We want a six-axis welding robot arm in the catalogue for small fabrication shops and training workshops that do MIG/MAG work on brackets, frames and gates. They have nobody to put a cell together from five suppliers, so it has to come complete with wire feeder, spool, torch and a 350 A power source (60 % duty). Count on 300 a year. Reach is 1500 mm and payload 10 kg. I'd like at least 130°/s on the three main axes and 200°/s on the wrist, with 150° of swing each way at the base. It should come back to the same spot within 0.1 mm.

It stands on the floor or a raised pedestal, or hangs from a ceiling, on four M16 bolts at 360 × 270 mm. Keep it under 220 kg with a full spool on it, not counting the power source, because customers lift it with a workshop crane. Our existing control cabinet runs it and can give the drives 3.8 kW. The tool end has to be ISO 9409-1-40-4-M6. Wire comes on ordinary 15 kg ISO 544 S300 spools, up to 305 mm across and 103 mm wide. The shops are dusty, full of spatter and anywhere from 5 to 45 °C, so the arm itself must be IP54. If the power drops, the arm stays where it is. If the torch hits something, the robot stops. After six months switched off it must still know where its axes are.

We have our own mills, lathes, sheet-metal shop, welding bays and paint line, plus regular suppliers for forgings, castings, extrusions, mouldings, gears, printed parts, electronics and drives.

## Design

**What 1.5 m does to the shoulder**

I start with the arm stretched out, because that sizes nearly everything. I put the shoulder axis 180 mm ahead of the first axis and 535 mm up. The upper arm is 655 mm, the forearm 648 mm with a 150 mm offset at the elbow, and the flange lies 112 mm past the wrist centre. The shoulder leans 60° forward, so the flange gets to 180 + 655 sin 60° + √(648² + 150²) + 112 = 1524 mm.

For gravity I allow 18 kg for the upper arm, 24 kg for the elbow with the feeder, 8 kg for the forearm and 3 kg for the wrist. With 100 N at the flange, the shoulder holds about 134 + 36 + 81 + 134 + 49 = 434 N m. The elbow holds about 135 N m.

A parallel link would bring the elbow's motor and reducer down to the turret. They weigh 7.9 kg, so that saves 7.9 × 9.81 × 0.567 = 44 N m, a tenth of the shoulder's load. It costs a rod and more bearings, and the rod gets in the way when the arm folds. I use a plain serial arm with a drive at each joint.

The welding gear needs the same sum. A full spool with its hub is 16.4 kg. On the elbow it would add 91 N m and take the shoulder to about 525 of its 550 N m. So the spool rides on the turret, and only the feeder sits on the elbow, where it pushes wire through a 1.2 m torch hose. I'd like to hide that hose in the forearm, but it is 26 mm thick and the cable way through the fourth axis narrows to 19.5 mm. A larger hollow reducer would make the elbow heavier. The hose runs outside, where a welder can change it.

**Six drives**

All motors turn at 3000 rpm, or 18,000°/s, and have brakes and absolute encoders. Ratios of 121, 80 and 50 give at least 148°/s on axes 1 to 3, 222°/s on 4 and 5, and 360°/s on 6.

The first axis carries no gravity load while it stands plumb. The stretched arm has about 60 kg m² round it, so the 1225 N m peak gives 20 rad/s² and full speed in 0.13 s. A motor on the axis would block the cables. I stand a 1.8 kW motor 88.5 mm to the side, and a 25-tooth pinion drives a 93-tooth gear on a hollow cycloidal reducer of 32.54:1. The gear is hobbed from tempered bar, so no later hardening warps it. The mesh has 0.12 mm of play, which is 0.12 / 69.75 / 32.54 × 1524 = 0.08 mm at the flange.

The shoulder has the same motor in line with a 121:1 cycloidal reducer, rated here at 550 N m against 434. The elbow has 750 W and 167 N m against 135. Cycloidal units suit these three because they take the shocks of stops.

In the wrist I want low weight and little play, so I use strain wave units, and rate the axes at 39, 24 and 11 N m. Belts let the 400 W and 200 W motors of axes 4 and 5 lie beside their axes. For axis 6 I consider bevel gears after a reducer in the forearm. Only 0.05 mm of play at a 25 mm radius would be 0.06 mm at the torch's tip, 30 mm off the axis, which is more than half of the 0.1 mm allowed. A 100 W motor weighs 0.62 kg, so it goes into the wrist body.

**Iron below the shoulder, aluminium above**

Base and turret are ductile iron, since their weight loads no drive but the first. From the upper arm outward the main castings are A356; in iron the same walls would weigh 2.6 times as much. At 300 a year I sand cast them. Welded plate would need many seams and the same machining afterwards. Casting asks for about 1.1° of draft, 2.5 mm of stock on machined faces, and cores for the rooms. The drum's wall is 8 mm, the turret's tub 6 mm and the upper arm 7 mm, thickening towards the shoulder hub, where the first axis bends it. A rib carries the turret column's rear corner down to the tub.

Each joint has a pilot, which centres it, and a pin, which clocks it. Twelve M10 screws on a 112 mm circle hold the upper arm. At 45 kN each they grip 12 × 45 × 0.15 × 0.056 = 4.5 kN m, against a peak of 1.5. But 45 kN under one head of 106 mm² is 425 MPa, too much for A356, so a 4 mm steel ring lies under the heads.

Covers with deep shapes are cast too. Flat covers, the feeder box and the spool bracket are laser-cut sheet, bent where needed. The shaft guard and the wrist's cable cassette and drum are printed in PA12, because their shapes would need several set-ups to mill. Motors, reducers, bearings, seals, belts, feed unit, torch and power source are bought.

**Cables that twist**

The harness makes a loose loop round the inside of the base drum and rises through a 46 mm sleeve, which gives it about a metre to twist over 165° each way. It passes shoulder and elbow in conduit loops, each with one end on the joint's axis. The wrist's loom has a four-turn coil in the forearm for axis 4. The last motor's two flat leads lie in a clock spring round axis 5. It has room from 2.5 to 3.6 turns, and the axis uses 2.8 to 3.5.

The 95 mm² welding lead goes outside the arm in free air. At 60 % duty, 350 A heats like 271 A, or 2.9 A/mm². Two lithium cells feed the encoders through diodes, so one can be changed from outside while the other holds.

**Building and servicing it**

The first reducer goes into the base, then the turret, the harness, the shoulder drive and the upper arm. The elbow follows, then the forearm and a wrist built on the bench. Glands and conduits are split and close round the laid cables. The harness has slack inside the elbow, so the rear plate draws back with its motor still plugged. The wrist's loom is changed whole.

**Check against the brief**

- Reach: met, 1524 mm at the flange against 1500.
- Payload: 10 kg is met with its centre up to 80 mm ahead of the flange and 100 mm off axis 6, where it loads axis 5 with 98 × √(0.192² + 0.1²) = 21 N m, plus about 1 for the wrist itself, of its 24. Axis 6 takes 9.8 of 11. Not far beyond that, axes 5 and 6 run out of torque.
- Speed and swing: met, 148°/s against 130, at least 222°/s in the wrist against 200, and 165° each way against 150.
- Return within 0.1 mm: to be tested. The first mesh alone can take 0.08 mm on reversal. The reducers' lost motion has to be added; past 0.1 mm, the gears or the reducers need less play.
- Mass: met. I budget 184 kg; adding up the pieces gives an estimate nearer 195 with a full spool, against 220.
- Power: met once a limit is set. With all six axes at full speed, rated torque times speed is 3.4 kW, and with a fifth lost in reducers and motors they would draw 3.4 / 0.8 = 4.3 kW. So the cabinet's program must hold the drives' total to 3.8 kW, which slows such moves. At 130°/s and 200°/s the six draw 3.0 / 0.8 = 3.75 kW. That is too close on a guessed loss, so the losses have to be measured; if they're higher, the buyer must allow more power or slower joint moves.
- Mounting: to be tested. The bolts fit, and the main bearings take thrust both ways for a ceiling. A wall is ruled out, since the first axis would have to hold about 540 N m with 490. The first bearing is rated 1764 N m. At full stretch the shoulder's 1500 N m peak can pass that once the arm's weight and inertia, 180 mm and more ahead of the axis, are added, so the controller must limit the acceleration there to stay below the rating.
- Tool flange and spool: met, with four M6 on a 40 mm circle, a guard 342 mm wide inside, and 9 mm of thread for the nut on a 103 mm spool.
- Welding at 350 A and 60 %: source and torch are rated for the current. The torch's maker has yet to confirm 60 %. Heating of the lead inside the first axis is to be tested.
- IP54 and 5 to 45 °C: to be tested. The feeder and power source are only IP23.
- Power loss: met on axes 1 to 3 and 6, to be tested on 4 and 5. The shoulder's brake holds 8.6 × 121 = 1040 N m against 434, the elbow's 3.6 × 121 = 436 against 135, and axis 6's 0.5 × 50 = 25 against 10. On axes 4 and 5 the brake sits behind a belt, so the belts need inspection. A torn one would let the wrist drop, and I have both renewed every 4000 hours, about two years of single shifts. Before release both must be shown to hold the brake's full torque with a margin; wider belts would take more room.
- Torch collision: a shock sensor opens the safety circuit; stopping distance to be tested.
- Six months off: met with fresh cells. One 2.4 Ah cell at 0.3 mA lasts 8000 h, or 11 months.
- 300 a year: the processes suit it; not costed.

One weak spot has to go before release. A first-axis buffer takes an estimated 60 J, but the stretched arm brings about 200 J at full speed, and I haven't shown that the steel stop survives the rest. Larger buffers must take all of it and the motor's push; they may cost up to 15° of swing each way, which still leaves the 150° asked for. Over 30 mm of crush the motor adds 1225 × 30 / 191 = 192 J and its rotor some 55 J, so about 450 J come together. A buffer for that is some 40 mm thick and 60 mm long, but the turret's dog is only 25 mm high. So the dog, the stop and the castings round them have to be worked out anew for its force, and the main bearings checked against it. The model still has the small buffers.

The shoulder's stops need proof too. The stretched arm has about 46 kg m² round the shoulder, which is 0.5 × 46 × 2.58² = 153 J at full speed, and its weight, the rotor and the motor's push can come on top. Over the front block's 20 mm of crush that push alone can add 1500 × 20 / 115 = 261 J. The back stop has one small buffer for 60 J, the front stop a block for 240 J, so both need larger buffers, and stops to suit. Before release both stops must be shown to survive what their buffers leave. The elbow's buffers need the same sum.

Some others stay open. Axes 4 to 6 have only the controller's limits, and need hard stops unless it is shown to halt them before a cable tears. A few thick places in the castings need X-rays on the first batch. The pins beside the fourth reducer's pilot and the shock sensor's pilot may need fitting by hand on some arms, so they must be relieved on two sides before release.

design.py (build123d, millimetres) builds the pieces and their assembly, and ends with product, the parts list, where each made piece names the folder of its shop programs. Its other words: bodies: what moves as one, the first standing still; joins: how the copies of a body hold; joints: a tree, each at 0 in the pose drawn; couples: gears, screws, belts and cables; cables: drawn only; order: each copy with the way it comes from, and how far; show: about six seconds of the product at work; stands: false if it is held, hung or bolted down; mounted: what a wall, door or bench holds; beside: lies by the product; yearly: how many are made in a year; spec: the ratings, loads, sizes and flows of such a product; drives: what moves each axis; tools: tool points with their payload; tolerances: datums, sizes and fits that matter, by piece. Part 1 of 5:

FILE: design.py
"""Six-axis MIG welding robot, 1500 mm reach, 10 kg payload, with feeder, spool, torch and power source."""
import math
from dataclasses import dataclass, replace
from functools import cache

from build123d import *


# ---------------------------------------------------------------- axes and pose
J2_OUT, J2_UP = 180, 535  # shoulder axis, ahead of the first axis and above the floor
UPPER, J4_UP, FORE, TOOL = 655, 150, 648, 112  # upper arm, elbow offset, forearm, wrist centre to flange
LEAN, DIP, BEND = 48, 4.5, 40  # upper arm leans back, forearm dips, wrist bends down
J2_RANGE, J3_RANGE = (-50, 60), (-80, 60)

# ---------------------------------------------------------------- shop standards
PITCH = {3: 0.5, 4: 0.7, 5: 0.8, 6: 1.0, 8: 1.25, 10: 1.5}
CLEAR = {3: 3.4, 4: 4.5, 5: 5.5, 6: 6.6, 8: 9, 10: 11}
HEAD = {3: 5.5, 4: 7, 5: 8.5, 6: 10, 8: 13, 10: 16}
SINK = {3: 6.2, 4: 8, 5: 10, 6: 11, 8: 15, 10: 18}
TAP_DRILL = {3: 2.5, 4: 3.3, 5: 4.2, 6: 5, 8: 6.8, 10: 8.5}
KINDS, CONE = {"ISO4762": "Cap", "ISO7380": "Button", "ISO10642": "Countersunk"}, 2.24  # a countersunk head, in diameters
DRAFT = math.tan(math.radians(1.1))
STOCK = 2.5  # on cast faces that are machined
PLAY = 0.04  # of pilots, off the shaft
LEAD = 0.8  # lead-in of bores
WALL, SPOT_FACE = 4, 1.5  # of cast covers; depth of their screws' seats
GRIP_FIT, BOND = 0.015, 0.03  # interference in bearings' inner rings; play for the retaining compound round outer ones
DOWEL_PLAY, SLIDE = 0.02, 0.02  # in the piece that slides onto a dowel; of sliding seats
DOWEL_L = 10
DIAMOND_HEAD, DIAMOND_HEAD_L, DIAMOND_LAND, DIAMOND_SHANK, DIAMOND_SHANK_L, DIAMOND_TIGHT = 8, 10, 1.6, 6, 9, 0.016  # locating pin DIN 6321 C, shank n6
MARK_D, MARK_DEEP = 2.5, 2.5  # zero marks, a pair across each joint
GROMMET_HOLE, GROMMET_NOSE, GROMMET_GRIP, GROMMET_TIGHT = 44, 22, 6, 1.6  # the welding leads' ways on the far side
GLAND, GLAND_HOLE, GLAND_THREAD, GLAND_L, GLAND_AF, FLEX_D = 32, 32.5, 13, 34, 41, 28.5  # M32 x 1.5, for the corrugated conduit NW 23 round the harness's two outer loops
HOUSING_W, HOUSING_H, HOUSING_WALL = 11, {"power": 9, "signal": 6.5}, 2  # crimp housings of the wrist's loom, and the walls that their sockets snap into
SOCKET_BACK, SOCKET_OUT, PLUG_OUT = 10, 7, 15  # their ends, from the wall's face
CLIP_BORE, CLIP_WALL, CLIP_W = 40, 3, 12  # harness clips below and above the first axis
CORD, CORD_SEAT = 2, 2.8  # O-rings in a chamfer, squeezed by a fifth
FACE_RING, FACE_GROOVE = (73, 1.5), (2.2, 1.15)  # the O-ring under the third motor; its groove's width and depth
OUTLET_DOWN, OUTLET_D, PLUG_SCREW = 8, 5, 8  # grease outlets, through the reducers' flanges
PORT_RING, PORT_SEAT = (6, 1.5), (9, 1.15)  # the O-ring round each, which the flange's screws squeeze; its counterbore
BUFFER, BUFFER_STUD = (25, 20, 6), 6  # diameter, height and thread
STOP_SUNK, STOP_PLAY, OVERRUN = 8, 0.05, 3  # stop blocks stand in pockets, which take the blow; degrees past the range to the arm's buffers

# ---------------------------------------------------------------- base
FOOT, FOOT_T, FOOT_R, FOOT_RELIEF = 410, 20, 45, 150
ANCHOR, ANCHOR_D, JACK, JACK_D = (180, 135), 18, (137, 177), 12  # M16 anchors, and dowel holes beside them
ANCHOR_SEAT, JACK_SEAT, FOOT_SEAT_DEEP = 34, 28, 1
DRUM_R, DRUM_TOP, DRUM_WALL = 175, 264, 8
BOX_END, BOX_HALF, BOX_LOW, BOX_TOP, BOX_WALL, BOX_BLEND = 300, 96, 14, 246, 7, 20
WINDOW_W, WINDOW_H, WINDOW_R, WINDOW_Z = 144, 180, 12, 130  # behind the connector plate
GASKET_T, GASKET_FREE, LIMITER_D, PLATE_T = 2, 3, 8, 4  # the foam is squeezed down to steel rings
BOX_INNER, BASE_CLIP, EARTH_Z = BOX_HALF - BOX_WALL - 1, (180, 38, 70), 207
LOOP_R, LOOP_FROM, LOOP_TURN, LOOP_Z = 140, 75, 320, (50, 188)  # the harness's twist loop in the drum
J1_SEAT, SEAT_T, WELL_D, WELL_OD, DECK_T = 214, 18, 258, 272, 21  # the reducer's well
SEAL_BORE, SEAL_D, SEAL_T = 250, 280, 15  # DIN 3760
WEAR_SLEEVE_BORE, WEAR_SLEEVE_SEAT = 245.2, 245.3  # the seal runs on a ground sleeve, shrunk onto the turret's skirt
FLOOR_HOLE, FLOOR_COVER_D, FLOOR_RECESS, FLOOR_COVER_T = 296, 324, 8, 2
STOP_NOSE, STOP_BAR, STOP_HALF, STOP_TOP, STOP_PAD_TOP = 180, (212, 234), 35, 298, 262  # the first axis's stop: a nose between two buffers, on a cross bar
STOP_AIM, STOP_R = 14, 191  # where the dog meets a buffer: degrees from the rear, and radius

# ---------------------------------------------------------------- turret
DISC_LOW, DISC_TOP, DISC_UNDER, DISC_BLEND = 266, 304, 295, 10
TUB_R, TUB_HALF, TUB_TOP, TUB_FLOOR, TUB_WALL, NECK_X = 172, 100, 421, 302, 6, -66
COLUMN_X = -58  # the shoulder's back, where the hood begins
GUSSET_T, GUSSET_TOP = 14, 468  # a rib carries the column's far rear corner down to the tub's wall
SKIRT_LOW, SKIRT_ID, HUB_LOW, HUB_D, GEAR_ROOM_D, GEAR_ROOM_TOP, PINION_ROOM = 248, 232, 259, 194, 148, 281, 50
MOTOR_PAD = 306
MODULE, GEAR_TEETH, PINION_TEETH, GEAR_LOW, GEAR_W, PINION_W, BACKLASH = 1.5, 93, 25, 264, 14, 16, 0.06  # backlash comes off each gear's teeth
J1_MOTOR_X = MODULE * (GEAR_TEETH + PINION_TEETH) / 2
GEAR_BORE, GEAR_WEB, GEAR_RECESS, GEAR_FILLET = 60, 7, 112, 2
PINION_BORE, PINION_HUB, PINION_LONG = 22.02, 33, 28
SLEEVE_D, SLEEVE_BORE, SLEEVE_FLANGE, SLEEVE_T, SLEEVE_TOP, SLEEVE_GROOVE = 52, 46, 106, 4, 304, 292
BARREL_R, BARREL_FAR, BARREL_NEAR, BARREL_WALL, J2_SEAT, J2_SEAT_T = 107, 78, -110, 7, 46, 18
POST, POST_D, POST_TOP, RIB_X = (-16, -116), 28, 418, -48
EYES, EYE_SEAT, EYE_Z = [(-75, 32), (-75, -58)], 26, 607  # for two lifting eyes DIN 580 M10 on the ridge, above the centre of gravity
DOG_R, DOG_HALF, DOG_Z = 204, 14, (272, 297)
J2_BUFFER, J2_BUFFER_TIP, J2_BUFFER_PLATE, J2_BUFFER_Y = (30, 56, 40), 16, 4, 111  # the shoulder's forward stop: width, length and height; crushed to half, it takes 240 J
LUG_TOP = J2_BUFFER_Y + J2_BUFFER[1] / 2 + 1  # its lug, under the barrel's far end
FIXTURE_HOLES, FIXTURE_TOP = [(-40, 144), (60, -136), (100, 120)], 303.2  # hold the casting on the mill, and are plugged flush
NIPPLE, TURRET_CLIP_Z = (-10, -56), 318  # under the hood, over the gear room
PAD_Y, PAD_X, PAD_Z = 104, 88, 384  # the spool bracket's pad
TURRET_WAY, WELD_WAY = (-38, 378), (14, 384)  # x and z of the ways for the harness and the welding leads
J2_CAP, J2_BEVEL = 115, (35, 31)  # depth; bevel along and across
HOOD_FRONT, HOOD_REAR = 580, 504  # heights of its roof

# ---------------------------------------------------------------- upper arm (origin on J2, z toward the elbow)
ARM_NEAR, ARM_MID, ARM_FAR, ARM_WALL, ARM_EDGE, ARM_TOP_R, ARM_PANEL = 80, 122, 160, 7, 12, 72, 3
ARM_REGISTER, ARM_SEAT = 84, 100  # floor of the carriers' pilots, and under the screw heads
ARM_HUBS = [(0, 136, 80, 160), (UPPER, 96, 48, 120)]  # z, opening, cored hole, cover
ARM_WEB_T, ARM_WEB_D = 18, 320  # the near wall thickens toward the shoulder's hub as a flat cone: its height and its foot
ARM_COVER_T = 3
CLAMP_RING_T, CLAMP_RINGS = 4, {"J2": (131, 93), "J3": (91, 61)}  # steel, under the heads of the carriers' screws
ARM_STOP, ARM_STOP_R, ARM_STOPS = (50, 26, 35), 3.5, [(-33.5, 124), (-14, UPPER - 102)]
STRIKER_R, STRIKER_HALF, STRIKER_BACK = 123, 18, 86  # the pad on the shoulder's hub, which meets the forward stop; solid down to this radius inside
LUG_FACE = -STRIKER_HALF - J2_BUFFER[2] - J2_BUFFER_PLATE
ARM_CLIPS, ARM_CLIP_X, ARM_EARTH = (190, 480), 38, (0, 102)  # on the far side
P_CLIP_D, P_CLIP_WALL, P_CLIP_W, P_CLIP_REACH, P_CLIP_TAB = 28, 2.8, 15, 23, 2

# ---------------------------------------------------------------- elbow (origin on J3, -x toward the wrist)
EAR_R, EAR_NEAR, EAR_RING, EAR_FAR, J3_SEAT, J3_SEAT_T, EAR_HOLE = 80, -65, -72, 78, 50, 16, 124
CASE_HALF, CASE_HIGH, CASE_R, CASE_END, CASE_WALL, CASE_TOP = 88, 66, 22, 88, 6, 218
NOSE_R, NOSE_END, J4_SEAT, J4_SEAT_T = 66, -138, -120, 14
ELBOW_WAY = (-60, 164)  # x and z
J3_CAP_R, J3_CAP, J3_BEVEL = 78, 93, (14, 9)
REAR_T, BELT_CAP, BELT_BEVEL, SHAFT_HOLE, PULLEY_HOLE = 12, 59, (17, 14), 38, 35
LOOM_SOCKETS = {"J5": (23, -42), "J6": (6, -42), "E5": (23, 42), "E6": (6, 42)}  # the wrist's loom plugs into the rear plate
LOOM_POCKET = (-4, 33, 8)  # behind each pair: from, to and half height
HUB_R, HUB_T, HUB_PILOT, HUB_PILOT_T = 64, 12, 82, 4
J4_SHAFT_D, J4_SHAFT_BORE, J4_SHAFT_FLANGE, J4_SHOULDER, J4_SHAFT_END = 32, 24, 5, 94, 123
J4_PULLEY_BORE, J4_KEY_DEEP, CIRCLIP_SLOT = 30, (1.8, 1.4), 1.6  # key DIN 6885, circlip DIN 471
PARALLEL_KEY_B = 3  # width
PARALLEL_KEY_H = 3  # height
PARALLEL_KEY_L = 16  # length over the round ends
PARALLEL_KEY_CHAMFER = 0.2  # chamfer of the long edges
GUIDE_D, GUIDE_WALL, GUIDE_END, BRIDGE_T, BRIDGE_POST = 22, 1, 128, 3, 25  # the guide stands still on its bridge, clear of the shaft
BUSH_D, BUSH_FLANGE, BUSH_FLANGE_T, BUSH_WAY, BUSH_BELL, BUSH_PLAY = 28, 34, 2, 19.5, 3.5, 0.3  # its front end runs in a belled bush in the hub
SHROUD, SHROUD_BELL, SHROUD_WALL, SHROUD_FOOT = (35, 160), (49, 178), 2.5, 4  # bore and length of the guard round the shaft, and of its mouth
BELT_PITCH, J4_TEETH, J4_BELT_TEETH, J4_BELT_W, J5_TEETH, J5_BELT_TEETH, J5_BELT_W = 3, (48, 30), 72, 15, (30, 30), 120, 9  # HTD 3M
J4_MOTOR_Y, J4_BELT_X, J5_MOTOR_X, J5_BELT_Y = 48.7, 110.5, 135, -66.5

# ---------------------------------------------------------------- forearm and wrist (origin at the wrist centre)
TUBE_D, TUBE_BORE, TUBE_FLANGES, TUBE_FLANGE_T = 94, 79, (124, 116), 9
FORK_R, FORK_HIGH, FORK_HALF, FORK_GAP, FORK_GAP_END, FORK_END, FORK_PILOT_T, FORK_BORE = 57, 48, 59, 41, 86, 212, 4, 66
J5_SEAT, J5_SEAT_D = 50, 91
POCKET, PLATE_RECESS, PLATE_SEAT, J5_PLATE = (100, 192, 33), (102, 182, 43.5), 52, (105, 177, 43, 3)  # x, x, half height (and thickness)
COVER_END, COVER_T, COVER_BOSS, COVER_BOSS_R, COVER_STRIP, COVER_STRIP_END, COVER_DOME = 206, 8, 19, 38, 28, 166, 22
WRIST_HALF, WRIST_HIGH, WRIST_FRONT, WRIST_TAIL, WRIST_ROOM, WRIST_RECESS, WRIST_RECESS_D, J6_SEAT = 39, 50, 62, 66, 25, 35, 76, 69
TRUNNION_PILOT, TRUNNION_FLANGE, TRUNNION_T, TRUNNION_BORE, BEARING_Y = 50, 68, 4, 16, 45
WRIST_BEARING = SHAFT_BEARING = (40, 52, 7)  # 61808
LEAD_WAY = (9, 30)  # half width and height of the channel for the last motor's leads
# Under the far fork cover the last motor's two flat leads lie in a spiral, like a clock's spring. It closes on the drum at 3.6 turns and on the cassette at 2.5;
# the fifth axis takes it from 2.8 to 3.5
FLAT_LEAD, SPIRAL_TURNS, SPIRAL_FROM = (7.6, 1.2), 3, 45  # width and thickness; degrees from the forearm to where it begins
CASSETTE_R, CASSETTE_WALL, CASSETTE_HIGH, CASSETTE_GAP, CASSETTE_TAIL = 32.5, 1.5, 10, 14, (48, 98, 18)  # its wall is open from the gap's angle to the spiral's
LEAD_DRUM, LEAD_DRUM_PCD, LEAD_DRUM_PLUG, LEAD_LID_T = 30, 23, 6, 2
LEAD_CLAMP, LEAD_CLAMP_X, LEAD_ASIDE, COUPLING = (9, 24, 8), 60, 6.5, (94, 9, 7)  # the clamp on the cassette's tail, and where the sockets stand on it
FLANGE_D, FLANGE_SPIGOT, FLANGE_SPIGOT_T, FLANGE_RECESS, FLANGE_PCD, FLANGE_PIN = 63, 50, 6.5, 25, 40, 6  # ISO 9409-1-40-4-M6
ADAPTOR_D, ADAPTOR_T, ADAPTOR_SKIRT = 66, 15, 6
SENSOR_T, SENSOR_D, SENSOR_LONG, STEM_D = 6, 42, 75, 16
HOLDER_AT, HOLDER_T, TORCH_OUT, HANDLE_D, SLIT = 236, 20, 110, 26, 2
HOLDER_BOSS, HOLDER_STEP = 3, 82  # the torch's clamp stands proud of the arm on both faces, from this far out
CLAMP_T = HOLDER_T + 2 * HOLDER_BOSS
TORCH_KEY, TORCH_KEY_HIGH = 4, 1.8  # on the sensor's stem and the torch's neck
NECK_D, NECK_KNEE, NECK_BEND, NECK_TIP = 20, 375, 32.5, 148

# ---------------------------------------------------------------- feeder (in the elbow's frame), spool, power source
FEED_X, FEED_HALF, FEED_H, FEED_BEVEL, SHEET, LIP = (-77, 183), 88, 201, 24, 1.5, 21
FRAME_T, UNIT_FOOT, UNIT_X, EURO_INSIDE = 3, 8, 13, 28  # floor and end walls; the feed unit's foot and middle
WIRE_Y, WIRE_Z, INLET_Z, EURO_BARREL, EURO_HOLE, INLET_HOLE = -37, 320, 290, 42, 48, 12
EURO_FLANGE, EURO_WASHER = 62, 4  # flange, bush and washer keep the live barrel off the wall
EURO_FLANGE_T, EURO_COLLAR, EURO_COLLAR_T, EURO_FLATS = 3, 50, 2, 39  # the barrel's flats lie in the bush, whose two keys lie in the wall
FEEDER_WAY = (-45, WIRE_Z)  # x and z, in the back
BACK_TABS, BACK_TAB, RELIEF = (50, 155), (18, 24), (3, 9)  # heights; length and width; slots beside a bend
SENSOR_SOCKET, SOCKET_HOLE = (-61, 244), 20
HINGES, HINGE_L, HINGE_W, KNUCKLE = (-27, 120), 64, 20, 8
LATCH, LATCH_SIZE, LATCH_TRAVEL = (56, 256), (26, 42), 6
TONGUE, TONGUE_BEVEL = (8.9, 18), 30  # from the lid's face to the tongue's two faces
SPOOL, SPOOL_R, SPOOL_W, SPOOL_BORE, SPOOL_FACE = (194, 551), 140, 98, 50.5, -215
SPOOL_HUB, SPOOL_THREAD, SPOOL_NUT = 50, 14, 68  # the holder takes every ISO 544 S300 spool, up to 305 x 103
BRACKET_T, GUARD_R, GUARD_T, GUARD_W, GUARD_ARC = 6, 173, 2, 92, (54, 322)
CONDUIT_AIM, CONDUIT_ASIDE, CONDUIT_OUT, CONDUIT_Y = 62, 85, 150, -160  # the conduit's mouth lies on a tangent to the wire pack
SOURCE_AT, SOURCE_SIZE, SOURCE_FOOT = (676, -192), (542, 280, 437), 30


# ================================================================ frames and shapes
def axis(origin, z, x):
    return Location(Plane(origin, x_dir=x, z_dir=z))


def up(z, x=0, y=0):
    return Location((x, y, z))


def down(z, x=0, y=0):
    return axis((x, y, z), (0, 0, -1), (1, 0, 0))


def near(y, x=0, z=0):
    return axis((x, y, z), (0, -1, 0), (1, 0, 0))


def far(y, x=0, z=0):
    return axis((x, y, z), (0, 1, 0), (1, 0, 0))


def rear(x, y=0, z=0):
    return axis((x, y, z), (1, 0, 0), (0, 1, 0))


def front(x, y=0, z=0):
    return axis((x, y, z), (-1, 0, 0), (0, -1, 0))


HERE = Location()
ARM = Pos(-J2_OUT, 0, J2_UP) * Rot(0, LEAN, 0)
ELBOW = ARM * Pos(0, 0, UPPER) * Rot(0, -LEAN - DIP, 0)
FOREARM = ELBOW * Pos(-FORE, 0, J4_UP)
WRIST = FOREARM * Rot(0, -BEND, 0)


def spot(place, x=0, y=0, z=0):
    return (place * Pos(x, y, z)).position


def polar(r, angle, at=(0, 0)):
    return at[0] + r * math.cos(math.radians(angle)), at[1] + r * math.sin(math.radians(angle))


def circle_of(d, count, first=0):
    return [polar(d / 2, first + 360 * k / count) for k in range(count)]


def corners(x, y):
    return [(x, y), (-x, y), (-x, -y), (x, -y)]


def rod(d, z0, z1, place=HERE):
    return Solid.make_cylinder(d / 2, abs(z1 - z0), Plane.XY.offset(min(z0, z1))).moved(place)


def block(x0, x1, y0, y1, z0, z1):
    return Solid.make_box(abs(x1 - x0), abs(y1 - y0), abs(z1 - z0), Plane((min(x0, x1), min(y0, y1), min(z0, z1))))


def turned(profile, place=HERE):
    """A solid of revolution from (diameter, z) points."""
    return Solid.revolve(Face(Wire.make_polygon([(d / 2, 0, z) for d, z in profile])), 360, Axis.Z).moved(place)


def ring(inner, outer, z0, z1):
    return turned([(inner, z0), (outer, z0), (outer, z1), (inner, z1)])


def bore(d, depth, place, lead=LEAD):
    """A bore below a face, with its lead-in."""
    return turned([(0, 0), (d + 2 * lead, 0), (d, -lead), (d, -depth), (0, -depth)], place)


def drilled(d, depth, place, point=0.18):
    """A blind hole below a face, with the drill's point."""
    return turned([(0, 0), (d, 0), (d, -depth), (0, -depth - point * d)], place)


def outline(wheels, inset=0.0, z=0.0):
    """The taut line round circles (x, y, r), anticlockwise; it passes inside those of negative r."""
    wheels, touch = [(Vector(x, y, z), r - inset) for x, y, r in wheels], []
    for (a, ra), (b, rb) in zip(wheels, wheels[1:] + wheels[:1]):
        touch.append(math.atan2(b.Y - a.Y, b.X - a.X) - math.acos((ra - rb) / (b - a).length))
    on = lambda wheel, t: wheel[0] + Vector(math.cos(t), math.sin(t)) * wheel[1]
    edges = []
    for k, wheel in enumerate(wheels):
        t0, t1, way = touch[k - 1], touch[k], math.copysign(1, wheel[1])
        edges.append(Edge.make_three_point_arc(on(wheel, t0), on(wheel, t0 + way * (way * (t1 - t0) % math.tau) / 2), on(wheel, t1)))
        edges.append(Edge.make_line(on(wheel, t1), on(wheels[(k + 1) % len(wheels)], t1)))
    return Wire(edges)


def panel(x0, x1, y0, y1, r):
    return [(x1 - r, y0 + r, r), (x1 - r, y1 - r, r), (x0 + r, y1 - r, r), (x0 + r, y0 + r, r)]


def prism(wheels, z0, z1, place=HERE, inset=0.0):
    return Solid.extrude(Face(outline(wheels, inset, z0)), (0, 0, z1 - z0)).moved(place)


def tapered(wheels, steps, place=HERE):
    """An outline lofted through (z, inset) steps; a single circle gives a solid of revolution."""
    if len(wheels) == 1:
        x, y, r = wheels[0]
        return turned([(0, steps[0][0]), *((2 * (r - inset), z) for z, inset in steps), (0, steps[-1][0])], place * Pos(x, y))
    return Solid.make_loft([outline(wheels, inset, z) for z, inset in steps], ruled=True).moved(place)


def drafted(wheels, y0, y1, parting=0, inset=0.0):
    """A side outline (x, z) from y0 to y1, drafted both ways from the parting."""
    levels = sorted({y0, y1, min(max(parting, y0), y1)}, reverse=True)
    return tapered(wheels, [(-y, inset + DRAFT * abs(y - parting)) for y in levels], near(0))


def softened(solid, radius, way, ends=(-1,)):
    """Rounds the edges of a solid's end faces."""
    faces = solid.faces().sort_by(way)
    return solid.fillet(radius, [edge for k in ends for edge in faces[k].edges()])


def cut(*solids):
    add(list(solids), mode=Mode.SUBTRACT)


@dataclass(frozen=True)
class Screws:
    """A set of screws. place: on the mouth of the threads, z toward the heads. through: the thickness, where the thread runs out."""

    place: Location
    spots: list
    d: int
    length: int
    grip: float
    through: float = 0
    kind: str = "ISO4762"

    @property
    def name(self):
        return f"{KINDS[self.kind]} screw M{self.d}x{self.length}"

    @property
    def tapped(self):
        return self.through or math.ceil(self.length - self.grip + 1.5 * PITCH[self.d])

    @property
    def drilled(self):
        return self.through or math.ceil(self.tapped + 2 * PITCH[self.d])

    def on(self, piece):
        """The same screws, in the frame of a piece that stands at that place."""
        return replace(self, place=piece.inverse() * self.place)

    def places(self, z=0):
        return [self.place * Pos(x, y, z) for x, y in self.spots]

    def points(self, z=0):
        return [p.position for p in self.places(z)]

    def threads(self):
        return [{"male": False, "d": self.d, "pitch": PITCH[self.d], "from": list(a), "to": list(b)} for a, b in zip(self.points(), self.points(-self.tapped))]

    def tap(self):
        core = TAP_DRILL[self.d]
        end = [(0, -self.tapped)] if self.through else [(core, -self.tapped), (core, -self.drilled), (0, -self.drilled - 0.18 * core)]
        cut(*(turned([(0, 0), (self.d, 0), (self.d, -self.tapped), *end], p) for p in self.places()))

    def clear(self, sunk=0):
        head = [(SINK[self.d], self.grip), (SINK[self.d], self.grip + sunk)] if sunk else []
        cut(*(turned([(0, -0.5), (CLEAR[self.d], -0.5), (CLEAR[self.d], self.grip), *head, (0, self.grip + sunk)], p) for p in self.places()))

    def countersink(self):
        self.clear()
        r = CONE * self.d / 2
        cut(*(turned([(0, -r), (2 * r + 2, 1), (0, 1)], p) for p in self.places(self.grip)))


@dataclass(frozen=True)
class Dowel:
    """A pin that clocks a joint. place: on the joint's face, z toward the piece that slides onto it. host: the piece that it is pressed into."""

    place: Location
    d: int
    host: str
    relief: float | None = None  # a diamond pin's head is relieved in this direction, toward the pilot

    @property
    def deep(self):
        return DOWEL_L / 2 if self.relief is None else DIAMOND_SHANK_L

    @property
    def name(self):
        return f"Dowel pin {self.d}x{DOWEL_L}" if self.relief is None else "Diamond pin"

    def on(self, piece):
        return replace(self, place=piece.inverse() * self.place)

    def seat(self):
        cut(rod(self.d, -self.deep, 0, self.place), drilled(self.d - 0.2, self.deep + 1, self.place))

    def clear(self, through=0):
        mouth, (d, high) = self.place * down(0), (self.d, DOWEL_L - self.deep) if self.relief is None else (DIAMOND_HEAD, DIAMOND_HEAD_L)
        cut(*([rod(d + DOWEL_PLAY, -through, 0, mouth)] if through else [rod(d + DOWEL_PLAY, -high - 1, 0, mouth), drilled(d - 0.2, high + 2, mouth)]))


@dataclass(frozen=True)
class Motor:
    """AC servo with brake and absolute encoder: flange face on z = 0, shaft along +z, sockets toward +y."""

    watts: int
    torque: float
    side: int
    pilot: int
    pilot_t: float
    pcd: int
    screw: int
    flange: int
    long: int
    shaft: int
    shaft_l: float
    key: int
    grams: int
    plug: int  # M23 or M12, for phases, earth and brake; 0 for flying leads
    aside: int = 0  # of that plug from the middle
    radial: bool = False
    tapped: bool = False

    @property
    def keyway(self):
        """From the axis to the floor of a hub's keyway, DIN 6885."""
        return self.shaft / 2 + 0.4 * self.key + 0.4

    def socket(self, size):
        """Where the power plug or the encoder's plug seats, z along the cable."""
        x, z = self.aside + math.copysign(self.plug / 2 + 9, -self.aside) * (size == ENCODER_PLUG_D), -0.72 * self.long
        return far(self.side / 2 + 3, x, z) if self.radial else up(z - 0.02 * self.long, x, self.side / 2 + self.plug / 2 + 4)


@dataclass(frozen=True)
class Reducer:
    """Seat of the flange on z = 0, output toward +z."""

    od: int
    flange: float
    body: int
    depth: float
    out_d: int
    out_z: float
    input_d: float
    bore: int = 0
    play: float = PLAY  # of its pilots


M1800 = Motor(1800, 5.7, 130, 110, 6, 145, 8, 12, 190, 22, 42, 6, 8200, 23)
M750 = Motor(750, 2.4, 80, 70, 3, 90, 6, 8, 150, 19, 35, 6, 3200, 12, aside=-7)
M400 = Motor(400, 1.27, 60, 50, 3, 70, 5, 9, 122, 14, 31, 5, 1600, 12, tapped=True)
M200 = Motor(200, 0.64, 60, 50, 2.5, 70, 4, 7, 97, 11, 21, 4, 1150, 12, aside=7, radial=True, tapped=True)
M100 = Motor(100, 0.32, 40, 30, 2.5, 46, 4, 5, 102, 8, 22, 3, 620, 0)
R1 = Reducer(236, 22, 196, 16, 180, 48, 80, 55, play=0.08)
R2 = Reducer(190, 20, 160, 44, 140, 38, 36)
R3 = Reducer(145, 16, 110, 36, 100, 34, 32)
R4 = Reducer(115, 9, 90, 27.5, 76, 21, 45, 29)
R5 = Reducer(90, 8, 72, 0, 54, 25, 11)
R6 = Reducer(79, 7, 60, 18, 56, 33, 18)
R1_LOW, R4_INPUT, R6_NOSE, ENCODER_PLUG_D, PLUG_L = -18, -33.5, 64, 8, {23: 75, 12: 55, 8: 43}

# Where the pieces stand, each in the frame of its link
AT_R1 = up(J1_SEAT)
AT_M1 = down(MOTOR_PAD, J1_MOTOR_X) * Rot(0, 0, 90)
AT_GEAR, AT_PINION = up(GEAR_LOW) * Rot(0, 0, 90 / GEAR_TEETH), up(GEAR_LOW - 1, J1_MOTOR_X) * Rot(0, 0, -90)
AT_SLEEVE = up(J1_SEAT + R1_LOW)
AT_R2 = far(J2_SEAT, -J2_OUT, J2_UP)
AT_M2 = AT_R2 * Pos(0, 0, -R2.depth) * Rot(0, 0, -28)
AT_J2_CAP, AT_HOOD = near(BARREL_NEAR, -J2_OUT, J2_UP), up(TUB_TOP)
AT_R3 = far(J3_SEAT)
AT_M3 = AT_R3 * Pos(0, 0, -R3.depth) * Rot(0, 0, 180)
AT_J3_CAP = near(EAR_RING)
AT_R4 = front(J4_SEAT, 0, J4_UP)
AT_J4_SHAFT = rear(J4_SEAT - R4_INPUT, 0, J4_UP)
AT_REAR, AT_BELT_CAP = rear(CASE_END, 0, J4_UP), rear(CASE_END + REAR_T, 0, J4_UP)
AT_M4, AT_J4_BELT = rear(CASE_END, J4_MOTOR_Y, J4_UP) * Rot(0, 0, 180), rear(J4_BELT_X, 0, J4_UP)
AT_SHROUD = front(CASE_END, 0, J4_UP)
AT_HUB = AT_R4 * Pos(0, 0, R4.out_z - 2)
AT_TUBE = AT_HUB * Pos(0, 0, HUB_T)
TUBE_LONG = FORE - FORK_END + AT_TUBE.position.X
AT_R5 = far(-J5_SEAT - R5.flange)
AT_M5, AT_J5_PLATE, AT_J5_BELT = near(-PLATE_SEAT, J5_MOTOR_X) * Rot(0, 0, -90), near(-PLATE_SEAT), near(J5_BELT_Y)
AT_BEARING_CAP, AT_TRUNNION = far(J5_SEAT), far(WRIST_RECESS)
AT_R6 = front(-J6_SEAT)
AT_M6 = AT_R6 * Pos(0, 0, -R6.depth) * Rot(0, 0, 90)
AT_FLANGE = front(-TOOL) * Rot(0, 0, 90)
AT_SENSOR = front(-TOOL - ADAPTOR_T)
AT_HOLDER, AT_TORCH = front(-HOLDER_AT), front(HOLDER_BOSS - HOLDER_AT, 0, TORCH_OUT)
AT_PANEL = rear(BOX_END + GASKET_T, 0, WINDOW_Z)
AT_FEEDER = up(CASE_TOP)
AT_BRACKET = near(-PAD_Y, *SPOOL)
AT_GUARD = AT_SPINDLE = AT_BRACKET * Pos(0, 0, BRACKET_T)
AT_BASE_CLIP, AT_TURRET_CLIP = far(BOX_INNER, *BASE_CLIP[::2]), far(TUB_HALF - TUB_WALL, 0, TURRET_CLIP_Z) * Rot(0, 0, 90)
AT_EARTH, EARTH_WASHER, EARTH_RING = rear(WELL_OD / 2, 0, EARTH_Z), 2, 1  # facing the window
AT_ARM_EARTH, AT_P_CLIPS = far(ARM_FAR, *ARM_EARTH), [far(ARM_FAR, ARM_CLIP_X, z) for z in ARM_CLIPS]
AT_CASSETTE, AT_LEAD_DRUM = far(FORK_HALF), far(BEARING_Y + WRIST_BEARING[2]) * Rot(0, 0, SPIRAL_FROM + BEND)
AT_LEAD_CLAMP, LEAD_DRUM_HIGH = AT_CASSETTE * up(CASSETTE_WALL, LEAD_CLAMP_X), FORK_HALF + CASSETTE_HIGH - BEARING_Y - WRIST_BEARING[2]
AT_J1_STOP, AT_ARM_STOPS = up(STOP_PAD_TOP - STOP_SUNK), [near(ARM_NEAR + STOP_SUNK, *at) for at in ARM_STOPS]
AT_LUG = Pos(-J2_OUT, 0, J2_UP) * Rot(0, -J2_RANGE[1] - OVERRUN, 0)  # the upper arm's frame at its forward stop
AT_J2_BUFFER = AT_LUG * up(LUG_FACE, J2_BUFFER_TIP / 2 - STRIKER_R, J2_BUFFER_Y)
BOARD, BOARD_AT, BOARD_HOLES, SPACER = (84, 46), (-47.5, 38), corners(37, 17), 8  # upright on the connector plate
CELL_PLUGS, ENCODER_PLUG = [(-24, 13), (-6, 13)], (-24, -13)
ON_PLATE = down(0, *BOARD_AT) * Rot(0, 0, -90)
AT_BOARD = AT_PANEL * ON_PLATE * up(SPACER)
SOCKETS = {"weld": (-10, -66, 30), "gas": (23, -68, 12), "control": (53, -62, 20)}  # place on the plate and hole
SOCKET_KEY, SOCKET_KEY_HIGH, NOTCH_PLAY = 4, 2.5, 0.2  # keys in notches keep the two welding current sockets from turning
MULTIPOLES = {"power": (18, 70), "signal": (18, 6)}
MULTIPOLE_HOLE, MULTIPOLE_SCREWS, MULTIPOLE_FLANGE, MULTIPOLE_T, MULTIPOLE_LEVERS = (82, 35), (103, 32), (113, 43), 6, 57  # bulkhead housings of size 16B, DIN EN 175301-801
CELLS, CELL_HOLE, CELL_FLOOR, CELL_LONG = [(-55, -30), (-55, -64)], 20, -35, 50.4  # AA cells, changed from outside one at a time


def motor_screws(m, place, length, grip=None):
    spots = circle_of(m.pcd, 4 if m.plug else 2, 45)
    return Screws(place, spots, m.screw, length, grip, m.flange) if m.tapped else Screws(place * down(0), [(x, -y) for x, y in spots], m.screw, length, m.flange)


def shaft_screw(m, place=HERE):
    """In the shaft's end."""
    return Screws(place * up(m.shaft_l), [(0, 0)], *((6, 16, 4) if m.shaft > 12 else (3, 10, 3)))


def arm_cover_screws(z, opening, _, cover):
    return Screws(far(ARM_FAR, 0, z), circle_of((opening + cover) / 2, 4, 45), 5, 12, ARM_COVER_T, kind="ISO7380")


# Every set of screws, in the frame of its link. Cap screws are 12.9. Screws go in with medium thread lock, which also seals the threads that run through;
# only the earth screws go in dry, and the guard's screws have a nylon patch. Faces under covers, reducers and the sleeve get flange sealant.
S = {
    "floor": Screws(down(FLOOR_RECESS), circle_of(310, 6, 30), 5, 8, FLOOR_COVER_T, FOOT_T - FLOOR_RECESS, "ISO7380"),
    "panel": Screws(rear(BOX_END, 0, WINDOW_Z), [*corners(81, 98), (81, 0), (-81, 0)], 5, 12, GASKET_T + PLATE_T, kind="ISO7380"),
    "earth": Screws(AT_EARTH, [(0, 0)], 6, 12, EARTH_WASHER + EARTH_RING),
    "base clip": Screws(AT_BASE_CLIP, [(0, 0)], 6, 16, BOX_HALF + 1 - BOX_INNER, kind="ISO10642"),
    "turret clip": Screws(AT_TURRET_CLIP, [(0, 0)], 6, 16, TUB_WALL, kind="ISO10642"),
    "J1 stop": Screws(AT_J1_STOP, [(sum(STOP_BAR) / 2, y) for y in (22, -22)], 10, 45, 30),
    "J1 case": Screws(AT_R1, circle_of(216, 8, 22.5), 10, 35, R1.flange, SEAT_T),
    "J1 carrier": Screws(down(J1_SEAT + R1.out_z), [polar(82, a) for a in range(45, 316, 30)], 8, 80, R1.out_z - R1_LOW),
    "sleeve": Screws(AT_SLEEVE * down(0), circle_of(94, 4), 5, 12, SLEEVE_T),
    "gear": Screws(AT_GEAR, circle_of(70, 6), 5, 16, GEAR_WEB),
    "J1 motor": motor_screws(M1800, AT_M1, 25),
    "hood": Screws(AT_HOOD, [(50, 90), (50, -90), (122, 87), (122, -87)], 5, 20, 10),
    "J2 case": Screws(AT_R2, circle_of(175, 16), 8, 35, R2.flange, J2_SEAT_T),
    "J2 motor": motor_screws(M1800, AT_M2, 25),
    "J2 input": shaft_screw(M1800, AT_M2),
    "J2 cap": Screws(AT_J2_CAP, [polar(96, 176), polar(96, 50), (28, -130)], 5, 55, 45),
    "J2 buffer": Screws(AT_J2_BUFFER, [(0, 16), (0, -16)], 4, 12, J2_BUFFER_PLATE),
    "bracket": Screws(near(-PAD_Y, PAD_X, PAD_Z), corners(23, 8), 6, 16, BRACKET_T, PAD_Y - TUB_HALF + TUB_WALL + 4),
    "spindle": Screws(AT_SPINDLE * down(0), circle_of(56, 4, 45), 6, 12, BRACKET_T, 6),
    "guard": Screws(AT_GUARD, [(-143, 26), *(polar(60, a) for a in (80, 200, 305))], 5, 8, GUARD_T, BRACKET_T, "ISO7380"),
    "J2 carrier": Screws(far(ARM_REGISTER), circle_of(112, 12), 10, 40, ARM_SEAT - ARM_REGISTER + CLAMP_RING_T),
    "J3 carrier": Screws(far(ARM_REGISTER, 0, UPPER), circle_of(76, 10), 8, 35, ARM_SEAT - ARM_REGISTER + CLAMP_RING_T),
    "J2 cover": arm_cover_screws(*ARM_HUBS[0]),
    "J3 cover": arm_cover_screws(*ARM_HUBS[1]),
    "J2 stop": Screws(AT_ARM_STOPS[0], [(8.5, 0), (-8.5, 0)], 8, 40, 26.5),
    "J3 stop": Screws(AT_ARM_STOPS[1], [(8.5, 0), (-8.5, 0)], 8, 40, 26.5),
    "arm clips": Screws(far(ARM_FAR), [(ARM_CLIP_X, -z) for z in ARM_CLIPS], 6, 12, P_CLIP_TAB),
    "arm earth": Screws(AT_ARM_EARTH, [(0, 0)], 6, 12, EARTH_WASHER + EARTH_RING),
    "J3 case": Screws(AT_R3, circle_of(128, 12, 15), 6, 30, R3.flange, J3_SEAT_T),
    "J3 motor": motor_screws(M750, AT_M3, 20),
    "J3 input": shaft_screw(M750, AT_M3),
    "J3 cap": Screws(AT_J3_CAP, circle_of(140, 4), 5, 55, 47),
    "J4 case": Screws(AT_R4, circle_of(102, 12, 15), 4, 16, R4.flange),
    "J4 shaft": Screws(AT_J4_SHAFT, circle_of(38.5, 6), 3, 10, J4_SHAFT_FLANGE),
    "J4 motor": motor_screws(M400, AT_M4, 16, 7),
    "rear": Screws(AT_REAR, [(70, 43), (-73, 51), (-73, -51), (70, -43)], 5, 16, 6),
    "shroud": Screws(AT_SHROUD, [(31, 12), (31, -12)], 4, 10, SHROUD_FOOT),
    "bridge": Screws(AT_BELT_CAP, [(-19, 30), (-19, -30)], 4, 35, BRIDGE_POST + BRIDGE_T, REAR_T),
    "belt cap": Screws(AT_BELT_CAP, [(-12, 50), (56, 50), (56, -50), (-12, -50)], 5, 20, 10, REAR_T),
    "hub": Screws(AT_R4 * Pos(0, 0, R4.out_z), circle_of(57, 12), 4, 20, HUB_T + HUB_PILOT_T - 2),
    "tube": Screws(AT_TUBE, circle_of(110, 12, 15), 5, 20, TUBE_FLANGE_T, HUB_T),
    "feeder": Screws(AT_FEEDER, [(-16, 54), (-16, -54), (58, 54), (58, -54)], 6, 20, FRAME_T + UNIT_FOOT, 15),
    "feeder back": Screws(far(FEED_HALF, 0, CASE_TOP), [(x, -z) for x in (FEED_X[0] + 11, FEED_X[1] - 11) for z in BACK_TABS], 3, 5, SHEET, FRAME_T, "ISO7380"),
    "fork": Screws(rear(FORK_END), circle_of(105, 8, 22.5), 5, 20, TUBE_FLANGE_T),
    "J5 case": Screws(near(-J5_SEAT), circle_of(82, 8, 22.5), 3, 16, R5.flange, J5_SEAT - FORK_GAP),
    "bearing cap": Screws(AT_BEARING_CAP, circle_of(82, 4, 22.5), 3, 16, R5.flange, J5_SEAT - FORK_GAP),
    "J5 motor": motor_screws(M200, AT_M5, 10, J5_PLATE[3]),
    "J5 plate": Screws(AT_J5_PLATE, [(120, 37.5), (150, 37.5), (150, -37.5), (120, -37.5)], 4, 10, J5_PLATE[3]),
    "cassette": Screws(AT_CASSETTE, [(COUPLING[0] - 10, 0)], 3, 10, CASSETTE_WALL),
    "lead clamp": Screws(AT_CASSETTE, [(LEAD_CLAMP_X, 0)], 3, 12, CASSETTE_WALL + 5.5),
    "lead drum": Screws(AT_LEAD_DRUM, circle_of(LEAD_DRUM_PCD, 2, 140), 3, 25, LEAD_DRUM_HIGH + LEAD_LID_T),
    "near cover": Screws(near(-FORK_HALF), [(-51, 0), (94, 41), (94, -41), (199, 41), (199, -41)], 3, 10, 4.5),
    "far cover": Screws(far(FORK_HALF), [(-51, 0), (94, 41), (94, -41), (199, 41), (199, -41)], 3, 10, 4.5),
    "J5 output": Screws(AT_R5 * Pos(0, 0, R5.out_z), circle_of(40, 8, 22.5), 4, 16, 8),
    "trunnion": Screws(AT_TRUNNION, circle_of(59, 6, 30), 3, 10, TRUNNION_T),
    "J6 case": Screws(AT_R6, circle_of(71, 8, 22.5), 3, 12, R6.flange),
    "J6 motor": motor_screws(M100, AT_M6, 12),
    "J6 input": shaft_screw(M100, AT_M6),
    "flange": Screws(AT_R6 * Pos(0, 0, R6.out_z), circle_of(FLANGE_PCD, 8, 22.5), 3, 10, 4),
    "adaptor": Screws(AT_FLANGE, circle_of(FLANGE_PCD, 4, 45), 6, 16, 8, TOOL - J6_SEAT - R6.out_z),
    "sensor": Screws(AT_SENSOR, circle_of(56, 4), 4, 12, SENSOR_T),
    "pinch": Screws(AT_HOLDER * rear(-SLIT / 2, 0, HOLDER_T / 2), [(-14, 0), (TORCH_OUT + 19, 0)], 5, 20, 11, 9),
    "multipole": Screws(AT_PANEL * up(PLATE_T), [(x + u, y + v) for x, y in MULTIPOLES.values() for u, v in corners(MULTIPOLE_SCREWS[0] / 2, MULTIPOLE_SCREWS[1] / 2)], 4, 10, MULTIPOLE_T, PLATE_T),
    "board": Screws(AT_BOARD, BOARD_HOLES, 3, 6, 1.6),
}


def between(key, angle, d, host, flip=False):
    """A dowel on a set's screw circle; flip: it is pressed into the piece under the heads."""
    place = S[key].place * Pos(*polar(math.hypot(*S[key].spots[0]), angle))
    return Dowel(place * down(0) if flip else place, d, host)


def diamond(key, angle, host, flip=False):
    """Far from a large pilot, a pin that only clocks and leaves the radius free."""
    return replace(between(key, angle, DIAMOND_SHANK, host, flip), relief=-angle if flip else angle)


# Every joint of the arm has a pilot and a dowel, so that it goes together in one place only
D = {
    "J1 case": diamond("J1 case", 180, "Base"),
    "J1 carrier": diamond("J1 carrier", 180, "Turret"),
    "J2 case": diamond("J2 case", 11.25, "Turret"),
    "J2 carrier": diamond("J2 carrier", 15, "Upper arm", True),
    "J3 carrier": diamond("J3 carrier", 18, "Upper arm", True),
    "J3 case": diamond("J3 case", 0, "Elbow housing"),
    "J4 case": between("J4 case", 0, 4, "Elbow housing"),
    "rear near": Dowel(AT_REAR * Pos(-80, -20), 4, "Elbow housing"),
    "rear top": Dowel(AT_REAR * Pos(22, 58), 4, "Elbow housing"),
    "hub": between("hub", 15, 4, "Forearm hub", True),
    "tube": between("tube", 270, 4, "Forearm hub"),
    "fork": between("fork", 270, 4, "Wrist fork"),
    "J5 case": between("J5 case", 0, 3, "Wrist fork"),
    "J5 output": between("J5 output", 0, 4, "Wrist body", True),
    "J6 case": between("J6 case", 0, 3, "Wrist body"),
    "sensor": between("sensor", 20, 4, "Sensor adaptor"),
}
REAR_DOWELS = [D["rear near"], D["rear top"]]

# With an axis at zero its two marks line up, which finds the motor's turn again; the encoder gives the rest. Each in the frame of its piece, z outward
MARKS = {
    "Base": [far(DRUM_R + 0.2, 0, DRUM_TOP - 8)],
    "Turret": [far(DRUM_R, 0, DISC_LOW + 8), front(-J2_OUT - BARREL_R - 0.3, BARREL_FAR - 6, J2_UP)],
    "Upper arm": [front(-STRIKER_R, ARM_NEAR + 10), up(UPPER + ARM_TOP_R, 0, ARM_SEAT)],
    "Elbow housing": [far(CASE_HALF + 0.3, 0, J4_UP - 38), far(NOSE_R, NOSE_END + 6, J4_UP)],
    "Forearm hub": [AT_HUB.inverse() * far(HUB_R, NOSE_END - 7, J4_UP)],
    "Wrist fork": [front(-FORK_R - 0.3, FORK_GAP + 4)],
    "Wrist body": [up(WRIST_HIGH - 0.5, 0, WRIST_HALF - 6)],
    "J6 reducer case": [AT_R6.inverse() * far(R6_NOSE / 2, 16 - TOOL)],
    "Tool flange": [AT_FLANGE.inverse() * far(FLANGE_D / 2, 9 - TOOL)],
}


def mark(piece):
    cut(*(drilled(MARK_D, MARK_DEEP, place) for place in MARKS.get(piece, [])))


def grease_outlet(joint, radius, angle):
    """The plug, the length of its way, and the port in the reducer's seat, which lies between two of the flange's screws."""
    screws = S[joint + " case"]
    seat, circle = screws.place * Rot(0, 0, angle), math.hypot(*screws.spots[0])
    return Screws(seat * rear(radius, 0, -OUTLET_DOWN), [(0, 0)], PLUG_SCREW, PLUG_SCREW + 1, 0), radius - circle + 3, seat * Pos(circle, 0)


# Grease goes in at a cycloidal reducer's output side, and out by a sealed port in its flange and a plug in the casting. The ways stop short of the registers
OUTLETS = {joint: grease_outlet(joint, radius, angle) for joint, radius, angle in (("J1", DRUM_R + 1, 90), ("J2", BARREL_R + 1, 123.75), ("J3", EAR_R + 1, 90))}


def drain(joint):
    plug, long, port = OUTLETS[joint]
    cut(drilled(TAP_DRILL[plug.d], long, plug.place, 0.3), drilled(OUTLET_D, OUTLET_DOWN, port), rod(PORT_SEAT[0], -PORT_SEAT[1], 0, port))
    plug.tap()


# ================================================================ base
def drum_radius(z):
    return DRUM_R + 0.8 * DRAFT * (DRUM_TOP - z)


def cable_box(longer):
    return softened(tapered(panel(100, BOX_END + longer, -BOX_HALF - 2, BOX_HALF + 2, 12), [(BOX_LOW, 0), (BOX_TOP, 0.9 * DRAFT * BOX_TOP)]), 6, Axis.Z)


def box_blend(z):
    """The hollow curve from the drum to each side of the box, at one height."""
    drum, side = drum_radius(z) - 0.2, BOX_HALF + 1.8 - 0.9 * DRAFT * BOX_TOP * (z - BOX_LOW) / (BOX_TOP - BOX_LOW)
    x = math.sqrt((drum + BOX_BLEND + 0.5) ** 2 - (side + BOX_BLEND) ** 2)
    return outline([(0, 0, drum), (x, -side - BOX_BLEND, -BOX_BLEND), *panel(0, x + 20, -side, side, 5)[:2], (x, side + BOX_BLEND, -BOX_BLEND)], z=z)


@cache
def base_skin():
    half = FOOT / 2
    with BuildPart() as skin:
        add(softened(tapered(panel(-half, half, -half, half, FOOT_R), [(-STOCK, 0.5), (BOX_LOW, 0), (FOOT_T, 0.2)]), 3, Axis.Z))
        with BuildSketch(Plane.XZ):  # the drum, which flares into the foot
            Polygon((0, BOX_LOW), (half - 6, BOX_LOW), (half - 6, FOOT_T), (drum_radius(FOOT_T), FOOT_T), (DRUM_R, DRUM_TOP), (DRUM_R - 0.1, DRUM_TOP + STOCK), (0, DRUM_TOP + STOCK), align=None)
            fillet(vertices().sort_by_distance((drum_radius(FOOT_T), FOOT_T))[0], 14)
        revolve(axis=Axis.Z)
        add(cable_box(30) & block(0, BOX_END, -half, half, 0, DRUM_TOP))
        add(Solid.make_loft([box_blend(z) for z in (FOOT_T, BOX_TOP - 5)], ruled=True))
        add(tapered(panel(DRUM_R - 15, STOP_BAR[1] + 6, -STOP_HALF - 11, STOP_HALF + 11, 4), [(BOX_TOP - 1, 0), (STOP_PAD_TOP + STOCK, 0.6)]))
        for place, d in ((ANCHOR, ANCHOR_SEAT), (JACK, JACK_SEAT)):  # seats for the washers
            cut(*(tapered([(x, y, d / 2)], [(FOOT_T - FOOT_SEAT_DEEP, 0.5), (FOOT_T + 1, -0.5)]) for x, y in corners(*place)))
        for turn in (0, 90):  # the foot stands on its corners
            cut(tapered(panel(-half - 20, half + 20, -FOOT_RELIEF / 2, FOOT_RELIEF / 2, 10), [(-STOCK - 1, 0), (4, 3)], Rot(0, 0, turn)))
    return skin.part


@cache
def base_room():
    inner, low, deck = 2 * (DRUM_R - DRUM_WALL), J1_SEAT - SEAT_T, DRUM_TOP - DECK_T
    with BuildPart() as room:
        with BuildSketch(Plane.XZ):
            Polygon(*[(d / 2, z) for d, z in [
                (0, -30), (FLOOR_HOLE, -30), (FLOOR_HOLE, FOOT_T), (2 * (drum_radius(FOOT_T) - DRUM_WALL), FOOT_T), (inner, deck), (WELL_OD, deck), (WELL_OD, low), (R1.body - 2 * STOCK, low),
                (R1.body - 2 * STOCK, J1_SEAT + STOCK), (WELL_D, J1_SEAT + STOCK), (WELL_D, DRUM_TOP + 30), (0, DRUM_TOP + 30)]], align=None)
            fillet([v for v in vertices() if v.X > WELL_D / 2 + 1 and v.Y > 1 and abs(v.X - FLOOR_HOLE / 2) > 1], 5)
        revolve(axis=Axis.Z)
        add(prism(panel(-BOX_INNER, BOX_INNER, BOX_LOW + BOX_WALL + 2, BOX_TOP - BOX_WALL, 8), WELL_D / 2 + 12, BOX_END - 14, rear(0)))
        add(prism(panel(-WINDOW_W / 2, WINDOW_W / 2, -WINDOW_H / 2, WINDOW_H / 2, WINDOW_R), -20, 1, rear(BOX_END, 0, WINDOW_Z)))
        cut(tapered(panel(STOP_BAR[0] - 3, STOP_BAR[1] + 3, -STOP_HALF, STOP_HALF, 10), [(BOX_TOP - BOX_WALL - 12, 2), (BOX_TOP, 0)]))
        cut(prism([(0, OUTLET_DOWN - J1_SEAT, 8), (0, -deck - 4, 9)], WELL_D / 2 + 3, DRUM_R - 2, far(0)))  # carries the grease outlet
    return room.part


def stop_flank(x, r):
    """A circle that touches the flank of the stop's nose, which lies one buffer from the dog as they meet."""
    aim = math.radians(STOP_AIM)
    return x, (x * math.sin(aim) - DOG_HALF - BUFFER[1] - r) / math.cos(aim), r


STOP_SIDE = [*panel(*STOP_BAR, -STOP_HALF, STOP_HALF, 4.5)[1:3], stop_flank(STOP_BAR[0] - 8.5, -8.5), stop_flank(STOP_NOSE + 4.5, 4.5)]
STOP_OUTLINE = [*STOP_SIDE, *((x, -y, r) for x, y, r in reversed(STOP_SIDE))]


def make_base():
    with BuildPart() as base:
        add(base_skin())
        cut(base_room())
        cut(block(-FOOT, FOOT, -FOOT, FOOT, -10, 0), rod(FLOOR_COVER_D + 2, -1, FLOOR_RECESS))
        cut(rod(2 * DRUM_R + 6, DRUM_TOP, DRUM_TOP + 10), block(DRUM_R + 1, STOP_BAR[1] + 10, -50, 50, STOP_PAD_TOP, DRUM_TOP + 10), prism(STOP_OUTLINE, 0, STOP_SUNK, AT_J1_STOP, -STOP_PLAY))
        cut(bore(SEAL_D, SEAL_T, up(DRUM_TOP)), rod(R1.od + 4, J1_SEAT, J1_SEAT + 10), bore(R1.body, SEAT_T + 1, AT_R1, CORD_SEAT))
        for place, d in ((ANCHOR, ANCHOR_D), (JACK, JACK_D)):
            with Locations(*[(x, y, FOOT_T + 1) for x, y in corners(*place)]):
                Hole(d / 2, FOOT_T + 2)
        for name in ("floor", "panel", "J1 stop", "J1 case", "earth"):
            S[name].tap()
        S["base clip"].countersink()
        D["J1 case"].seat()
        drain("J1")
        mark("Base")
    return base.part


PANEL_OUTLINE = panel(-BOX_HALF + 4, BOX_HALF - 4, -110, 110, 8)


def panel_holes():
    """The connector plate's plain holes: x, y, diameter."""
    return [(x, y, CLEAR[5]) for x, y in S["panel"].spots] + list(SOCKETS.values()) + [(x, y, CELL_HOLE) for x, y in CELLS]


def key_notches(hole, mode=Mode.ADD):
    """Two, in a hole's rim, on x."""
    return Rectangle(hole + 2 * (SOCKET_KEY_HIGH + NOTCH_PLAY), SOCKET_KEY + NOTCH_PLAY, mode=mode)


def socket_keys(hole, wall):
    return [block(side * (hole / 2 - 1), side * (hole / 2 + SOCKET_KEY_HIGH), -SOCKET_KEY / 2, SOCKET_KEY / 2, 0.3 - wall, 0) for side in (1, -1)]


def spacer_threads():
    return Screws(ON_PLATE, BOARD_HOLES, 3, 3, 0, PLATE_T)


def make_connector_plate():
    with BuildPart() as plate:
        with BuildSketch():
            add(Face(outline(PANEL_OUTLINE)))
            with Locations(*MULTIPOLES.values()):
                RectangleRounded(*MULTIPOLE_HOLE, 3, mode=Mode.SUBTRACT)
            for x, y, d in panel_holes():
                with Locations((x, y)):
                    Circle(d / 2, mode=Mode.SUBTRACT)
            with Locations(SOCKETS["weld"][:2]):
                key_notches(SOCKETS["weld"][2], Mode.SUBTRACT)
        extrude(amount=PLATE_T)
        for screws in (S["multipole"].on(AT_PANEL), spacer_threads()):
            screws.tap()
    return plate.part


def make_connector_gasket():
    with BuildPart() as gasket:
        with BuildSketch():
            add(Face(outline(PANEL_OUTLINE)))
            RectangleRounded(WINDOW_W, WINDOW_H, WINDOW_R, mode=Mode.SUBTRACT)
            with Locations(*S["panel"].spots):
                Circle(LIMITER_D / 2, mode=Mode.SUBTRACT)
        extrude(amount=GASKET_FREE)
    return gasket.part


def round_cover(d, thickness, screws, hole=0):
    with BuildPart() as cover:
        with BuildSketch():
            Circle(d / 2)
            with Locations(*screws.spots):
                Circle(CLEAR[screws.d] / 2, mode=Mode.SUBTRACT)
            if hole:
                Circle(hole / 2, mode=Mode.SUBTRACT)
        extrude(amount=thickness)
    return cover.part


def make_floor_cover():
    return round_cover(FLOOR_COVER_D, FLOOR_COVER_T, S["floor"])


def buffer_thread(place, size=BUFFER, spots=((0, 0),)):
    return Screws(place, list(spots), size[2], BUFFER_STUD, 0)


J1_BUFFERS = [buffer_thread(AT_J1_STOP.inverse() * Rot(0, 0, way * STOP_AIM) * side(-way * (DOG_HALF + BUFFER[1]), STOP_R, sum(DOG_Z) / 2)) for side, way in ((far, 1), (near, -1))]
ARM_BUFFERS = [buffer_thread(side(way * ARM_STOP[0] / 2, 0, ARM_STOP[2] - BUFFER[0] / 2)) for side, way in ((rear, 1), (front, -1))]
ARM_STOP_OUTLINE = panel(-ARM_STOP[0] / 2, ARM_STOP[0] / 2, -ARM_STOP[1] / 2, ARM_STOP[1] / 2, ARM_STOP_R)


def stop_block(wheels, high, screws, buffers):
    with BuildPart() as stop:
        add(prism(wheels, 0, high))
        screws.clear(sunk=high)
        for thread in buffers:
            thread.tap()
    return stop.part


def make_base_stop():
    return stop_block(STOP_OUTLINE, STOP_TOP - AT_J1_STOP.position.Z, S["J1 stop"].on(AT_J1_STOP), J1_BUFFERS)


def make_arm_stop():
    return stop_block(ARM_STOP_OUTLINE, ARM_STOP[2], S["J2 stop"].on(AT_ARM_STOPS[0]), ARM_BUFFERS)


# ================================================================ first axis
def spur_outline(teeth):
    """Involute teeth of 20 degrees, one on +x."""
    pitch, pressure = MODULE * teeth / 2, math.radians(20)
    base, root, tip = pitch * math.cos(pressure), pitch - 1.25 * MODULE, pitch + MODULE
    involute = lambda r: math.tan(a := math.acos(min(1, base / r))) - a
    half = lambda r: math.degrees((math.pi * MODULE / 2 - BACKLASH) / (2 * pitch) + involute(pitch) - involute(r))
    foot, edges = max(base, root + 0.3 * MODULE), []
    for k in range(teeth):
        mid, step = 360 * k / teeth, 360 / teeth
        flank = lambda side: [polar(r, mid + side * half(r)) for r in (foot, (foot + tip) / 2, tip)]
        gap = half(foot) + math.degrees(0.15 * MODULE / root)
        edges += [Edge.make_line(polar(root, mid - gap), flank(-1)[0]), Edge.make_three_point_arc(*flank(-1)), Edge.make_line(flank(-1)[2], flank(1)[2]),
                  Edge.make_three_point_arc(*flank(1)[::-1]), Edge.make_line(flank(1)[0], polar(root, mid + gap)), Edge.make_line(polar(root, mid + gap), polar(root, mid + step - gap))]
    return Face(Wire(edges))


def keyed(m, z0, z1, play=0.0):
    """A motor's shaft with its DIN 6885 key toward +x, or the bore for it."""
    return [rod(m.shaft + play, z0, z1), block(0, m.keyway - 0.4 * (play == 0), -m.key / 2, m.key / 2, z0, z1)]


def make_centre_gear():
    with BuildPart() as gear:
        extrude(spur_outline(GEAR_TEETH), GEAR_W, dir=(0, 0, 1))
        cut(softened(rod(GEAR_RECESS, GEAR_WEB, GEAR_W + 1), GEAR_FILLET, Axis.Z, (0,)), bore(GEAR_BORE, GEAR_W, down(0), 0.5))
        S["gear"].on(AT_GEAR).clear()
    return gear.part


PINION_SCREW = Screws(far(PINION_HUB / 2, 0, (PINION_W + PINION_LONG) / 2), [(0, 0)], 5, 6, 0, 6.5)


def make_pinion():  # keyed, and held by a set screw
    with BuildPart() as pinion:
        extrude(spur_outline(PINION_TEETH), PINION_W, dir=(0, 0, 1))
        add(rod(PINION_HUB, PINION_W, PINION_LONG))
        cut(*keyed(M1800, 0, PINION_LONG, PINION_BORE - M1800.shaft), bore(PINION_BORE, 1, up(PINION_LONG), 0.5))
        PINION_SCREW.tap()
    return pinion.part


SLEEVE_LONG, SLEEVE_RING = SLEEVE_TOP - J1_SEAT - R1_LOW, SLEEVE_GROOVE - J1_SEAT - R1_LOW
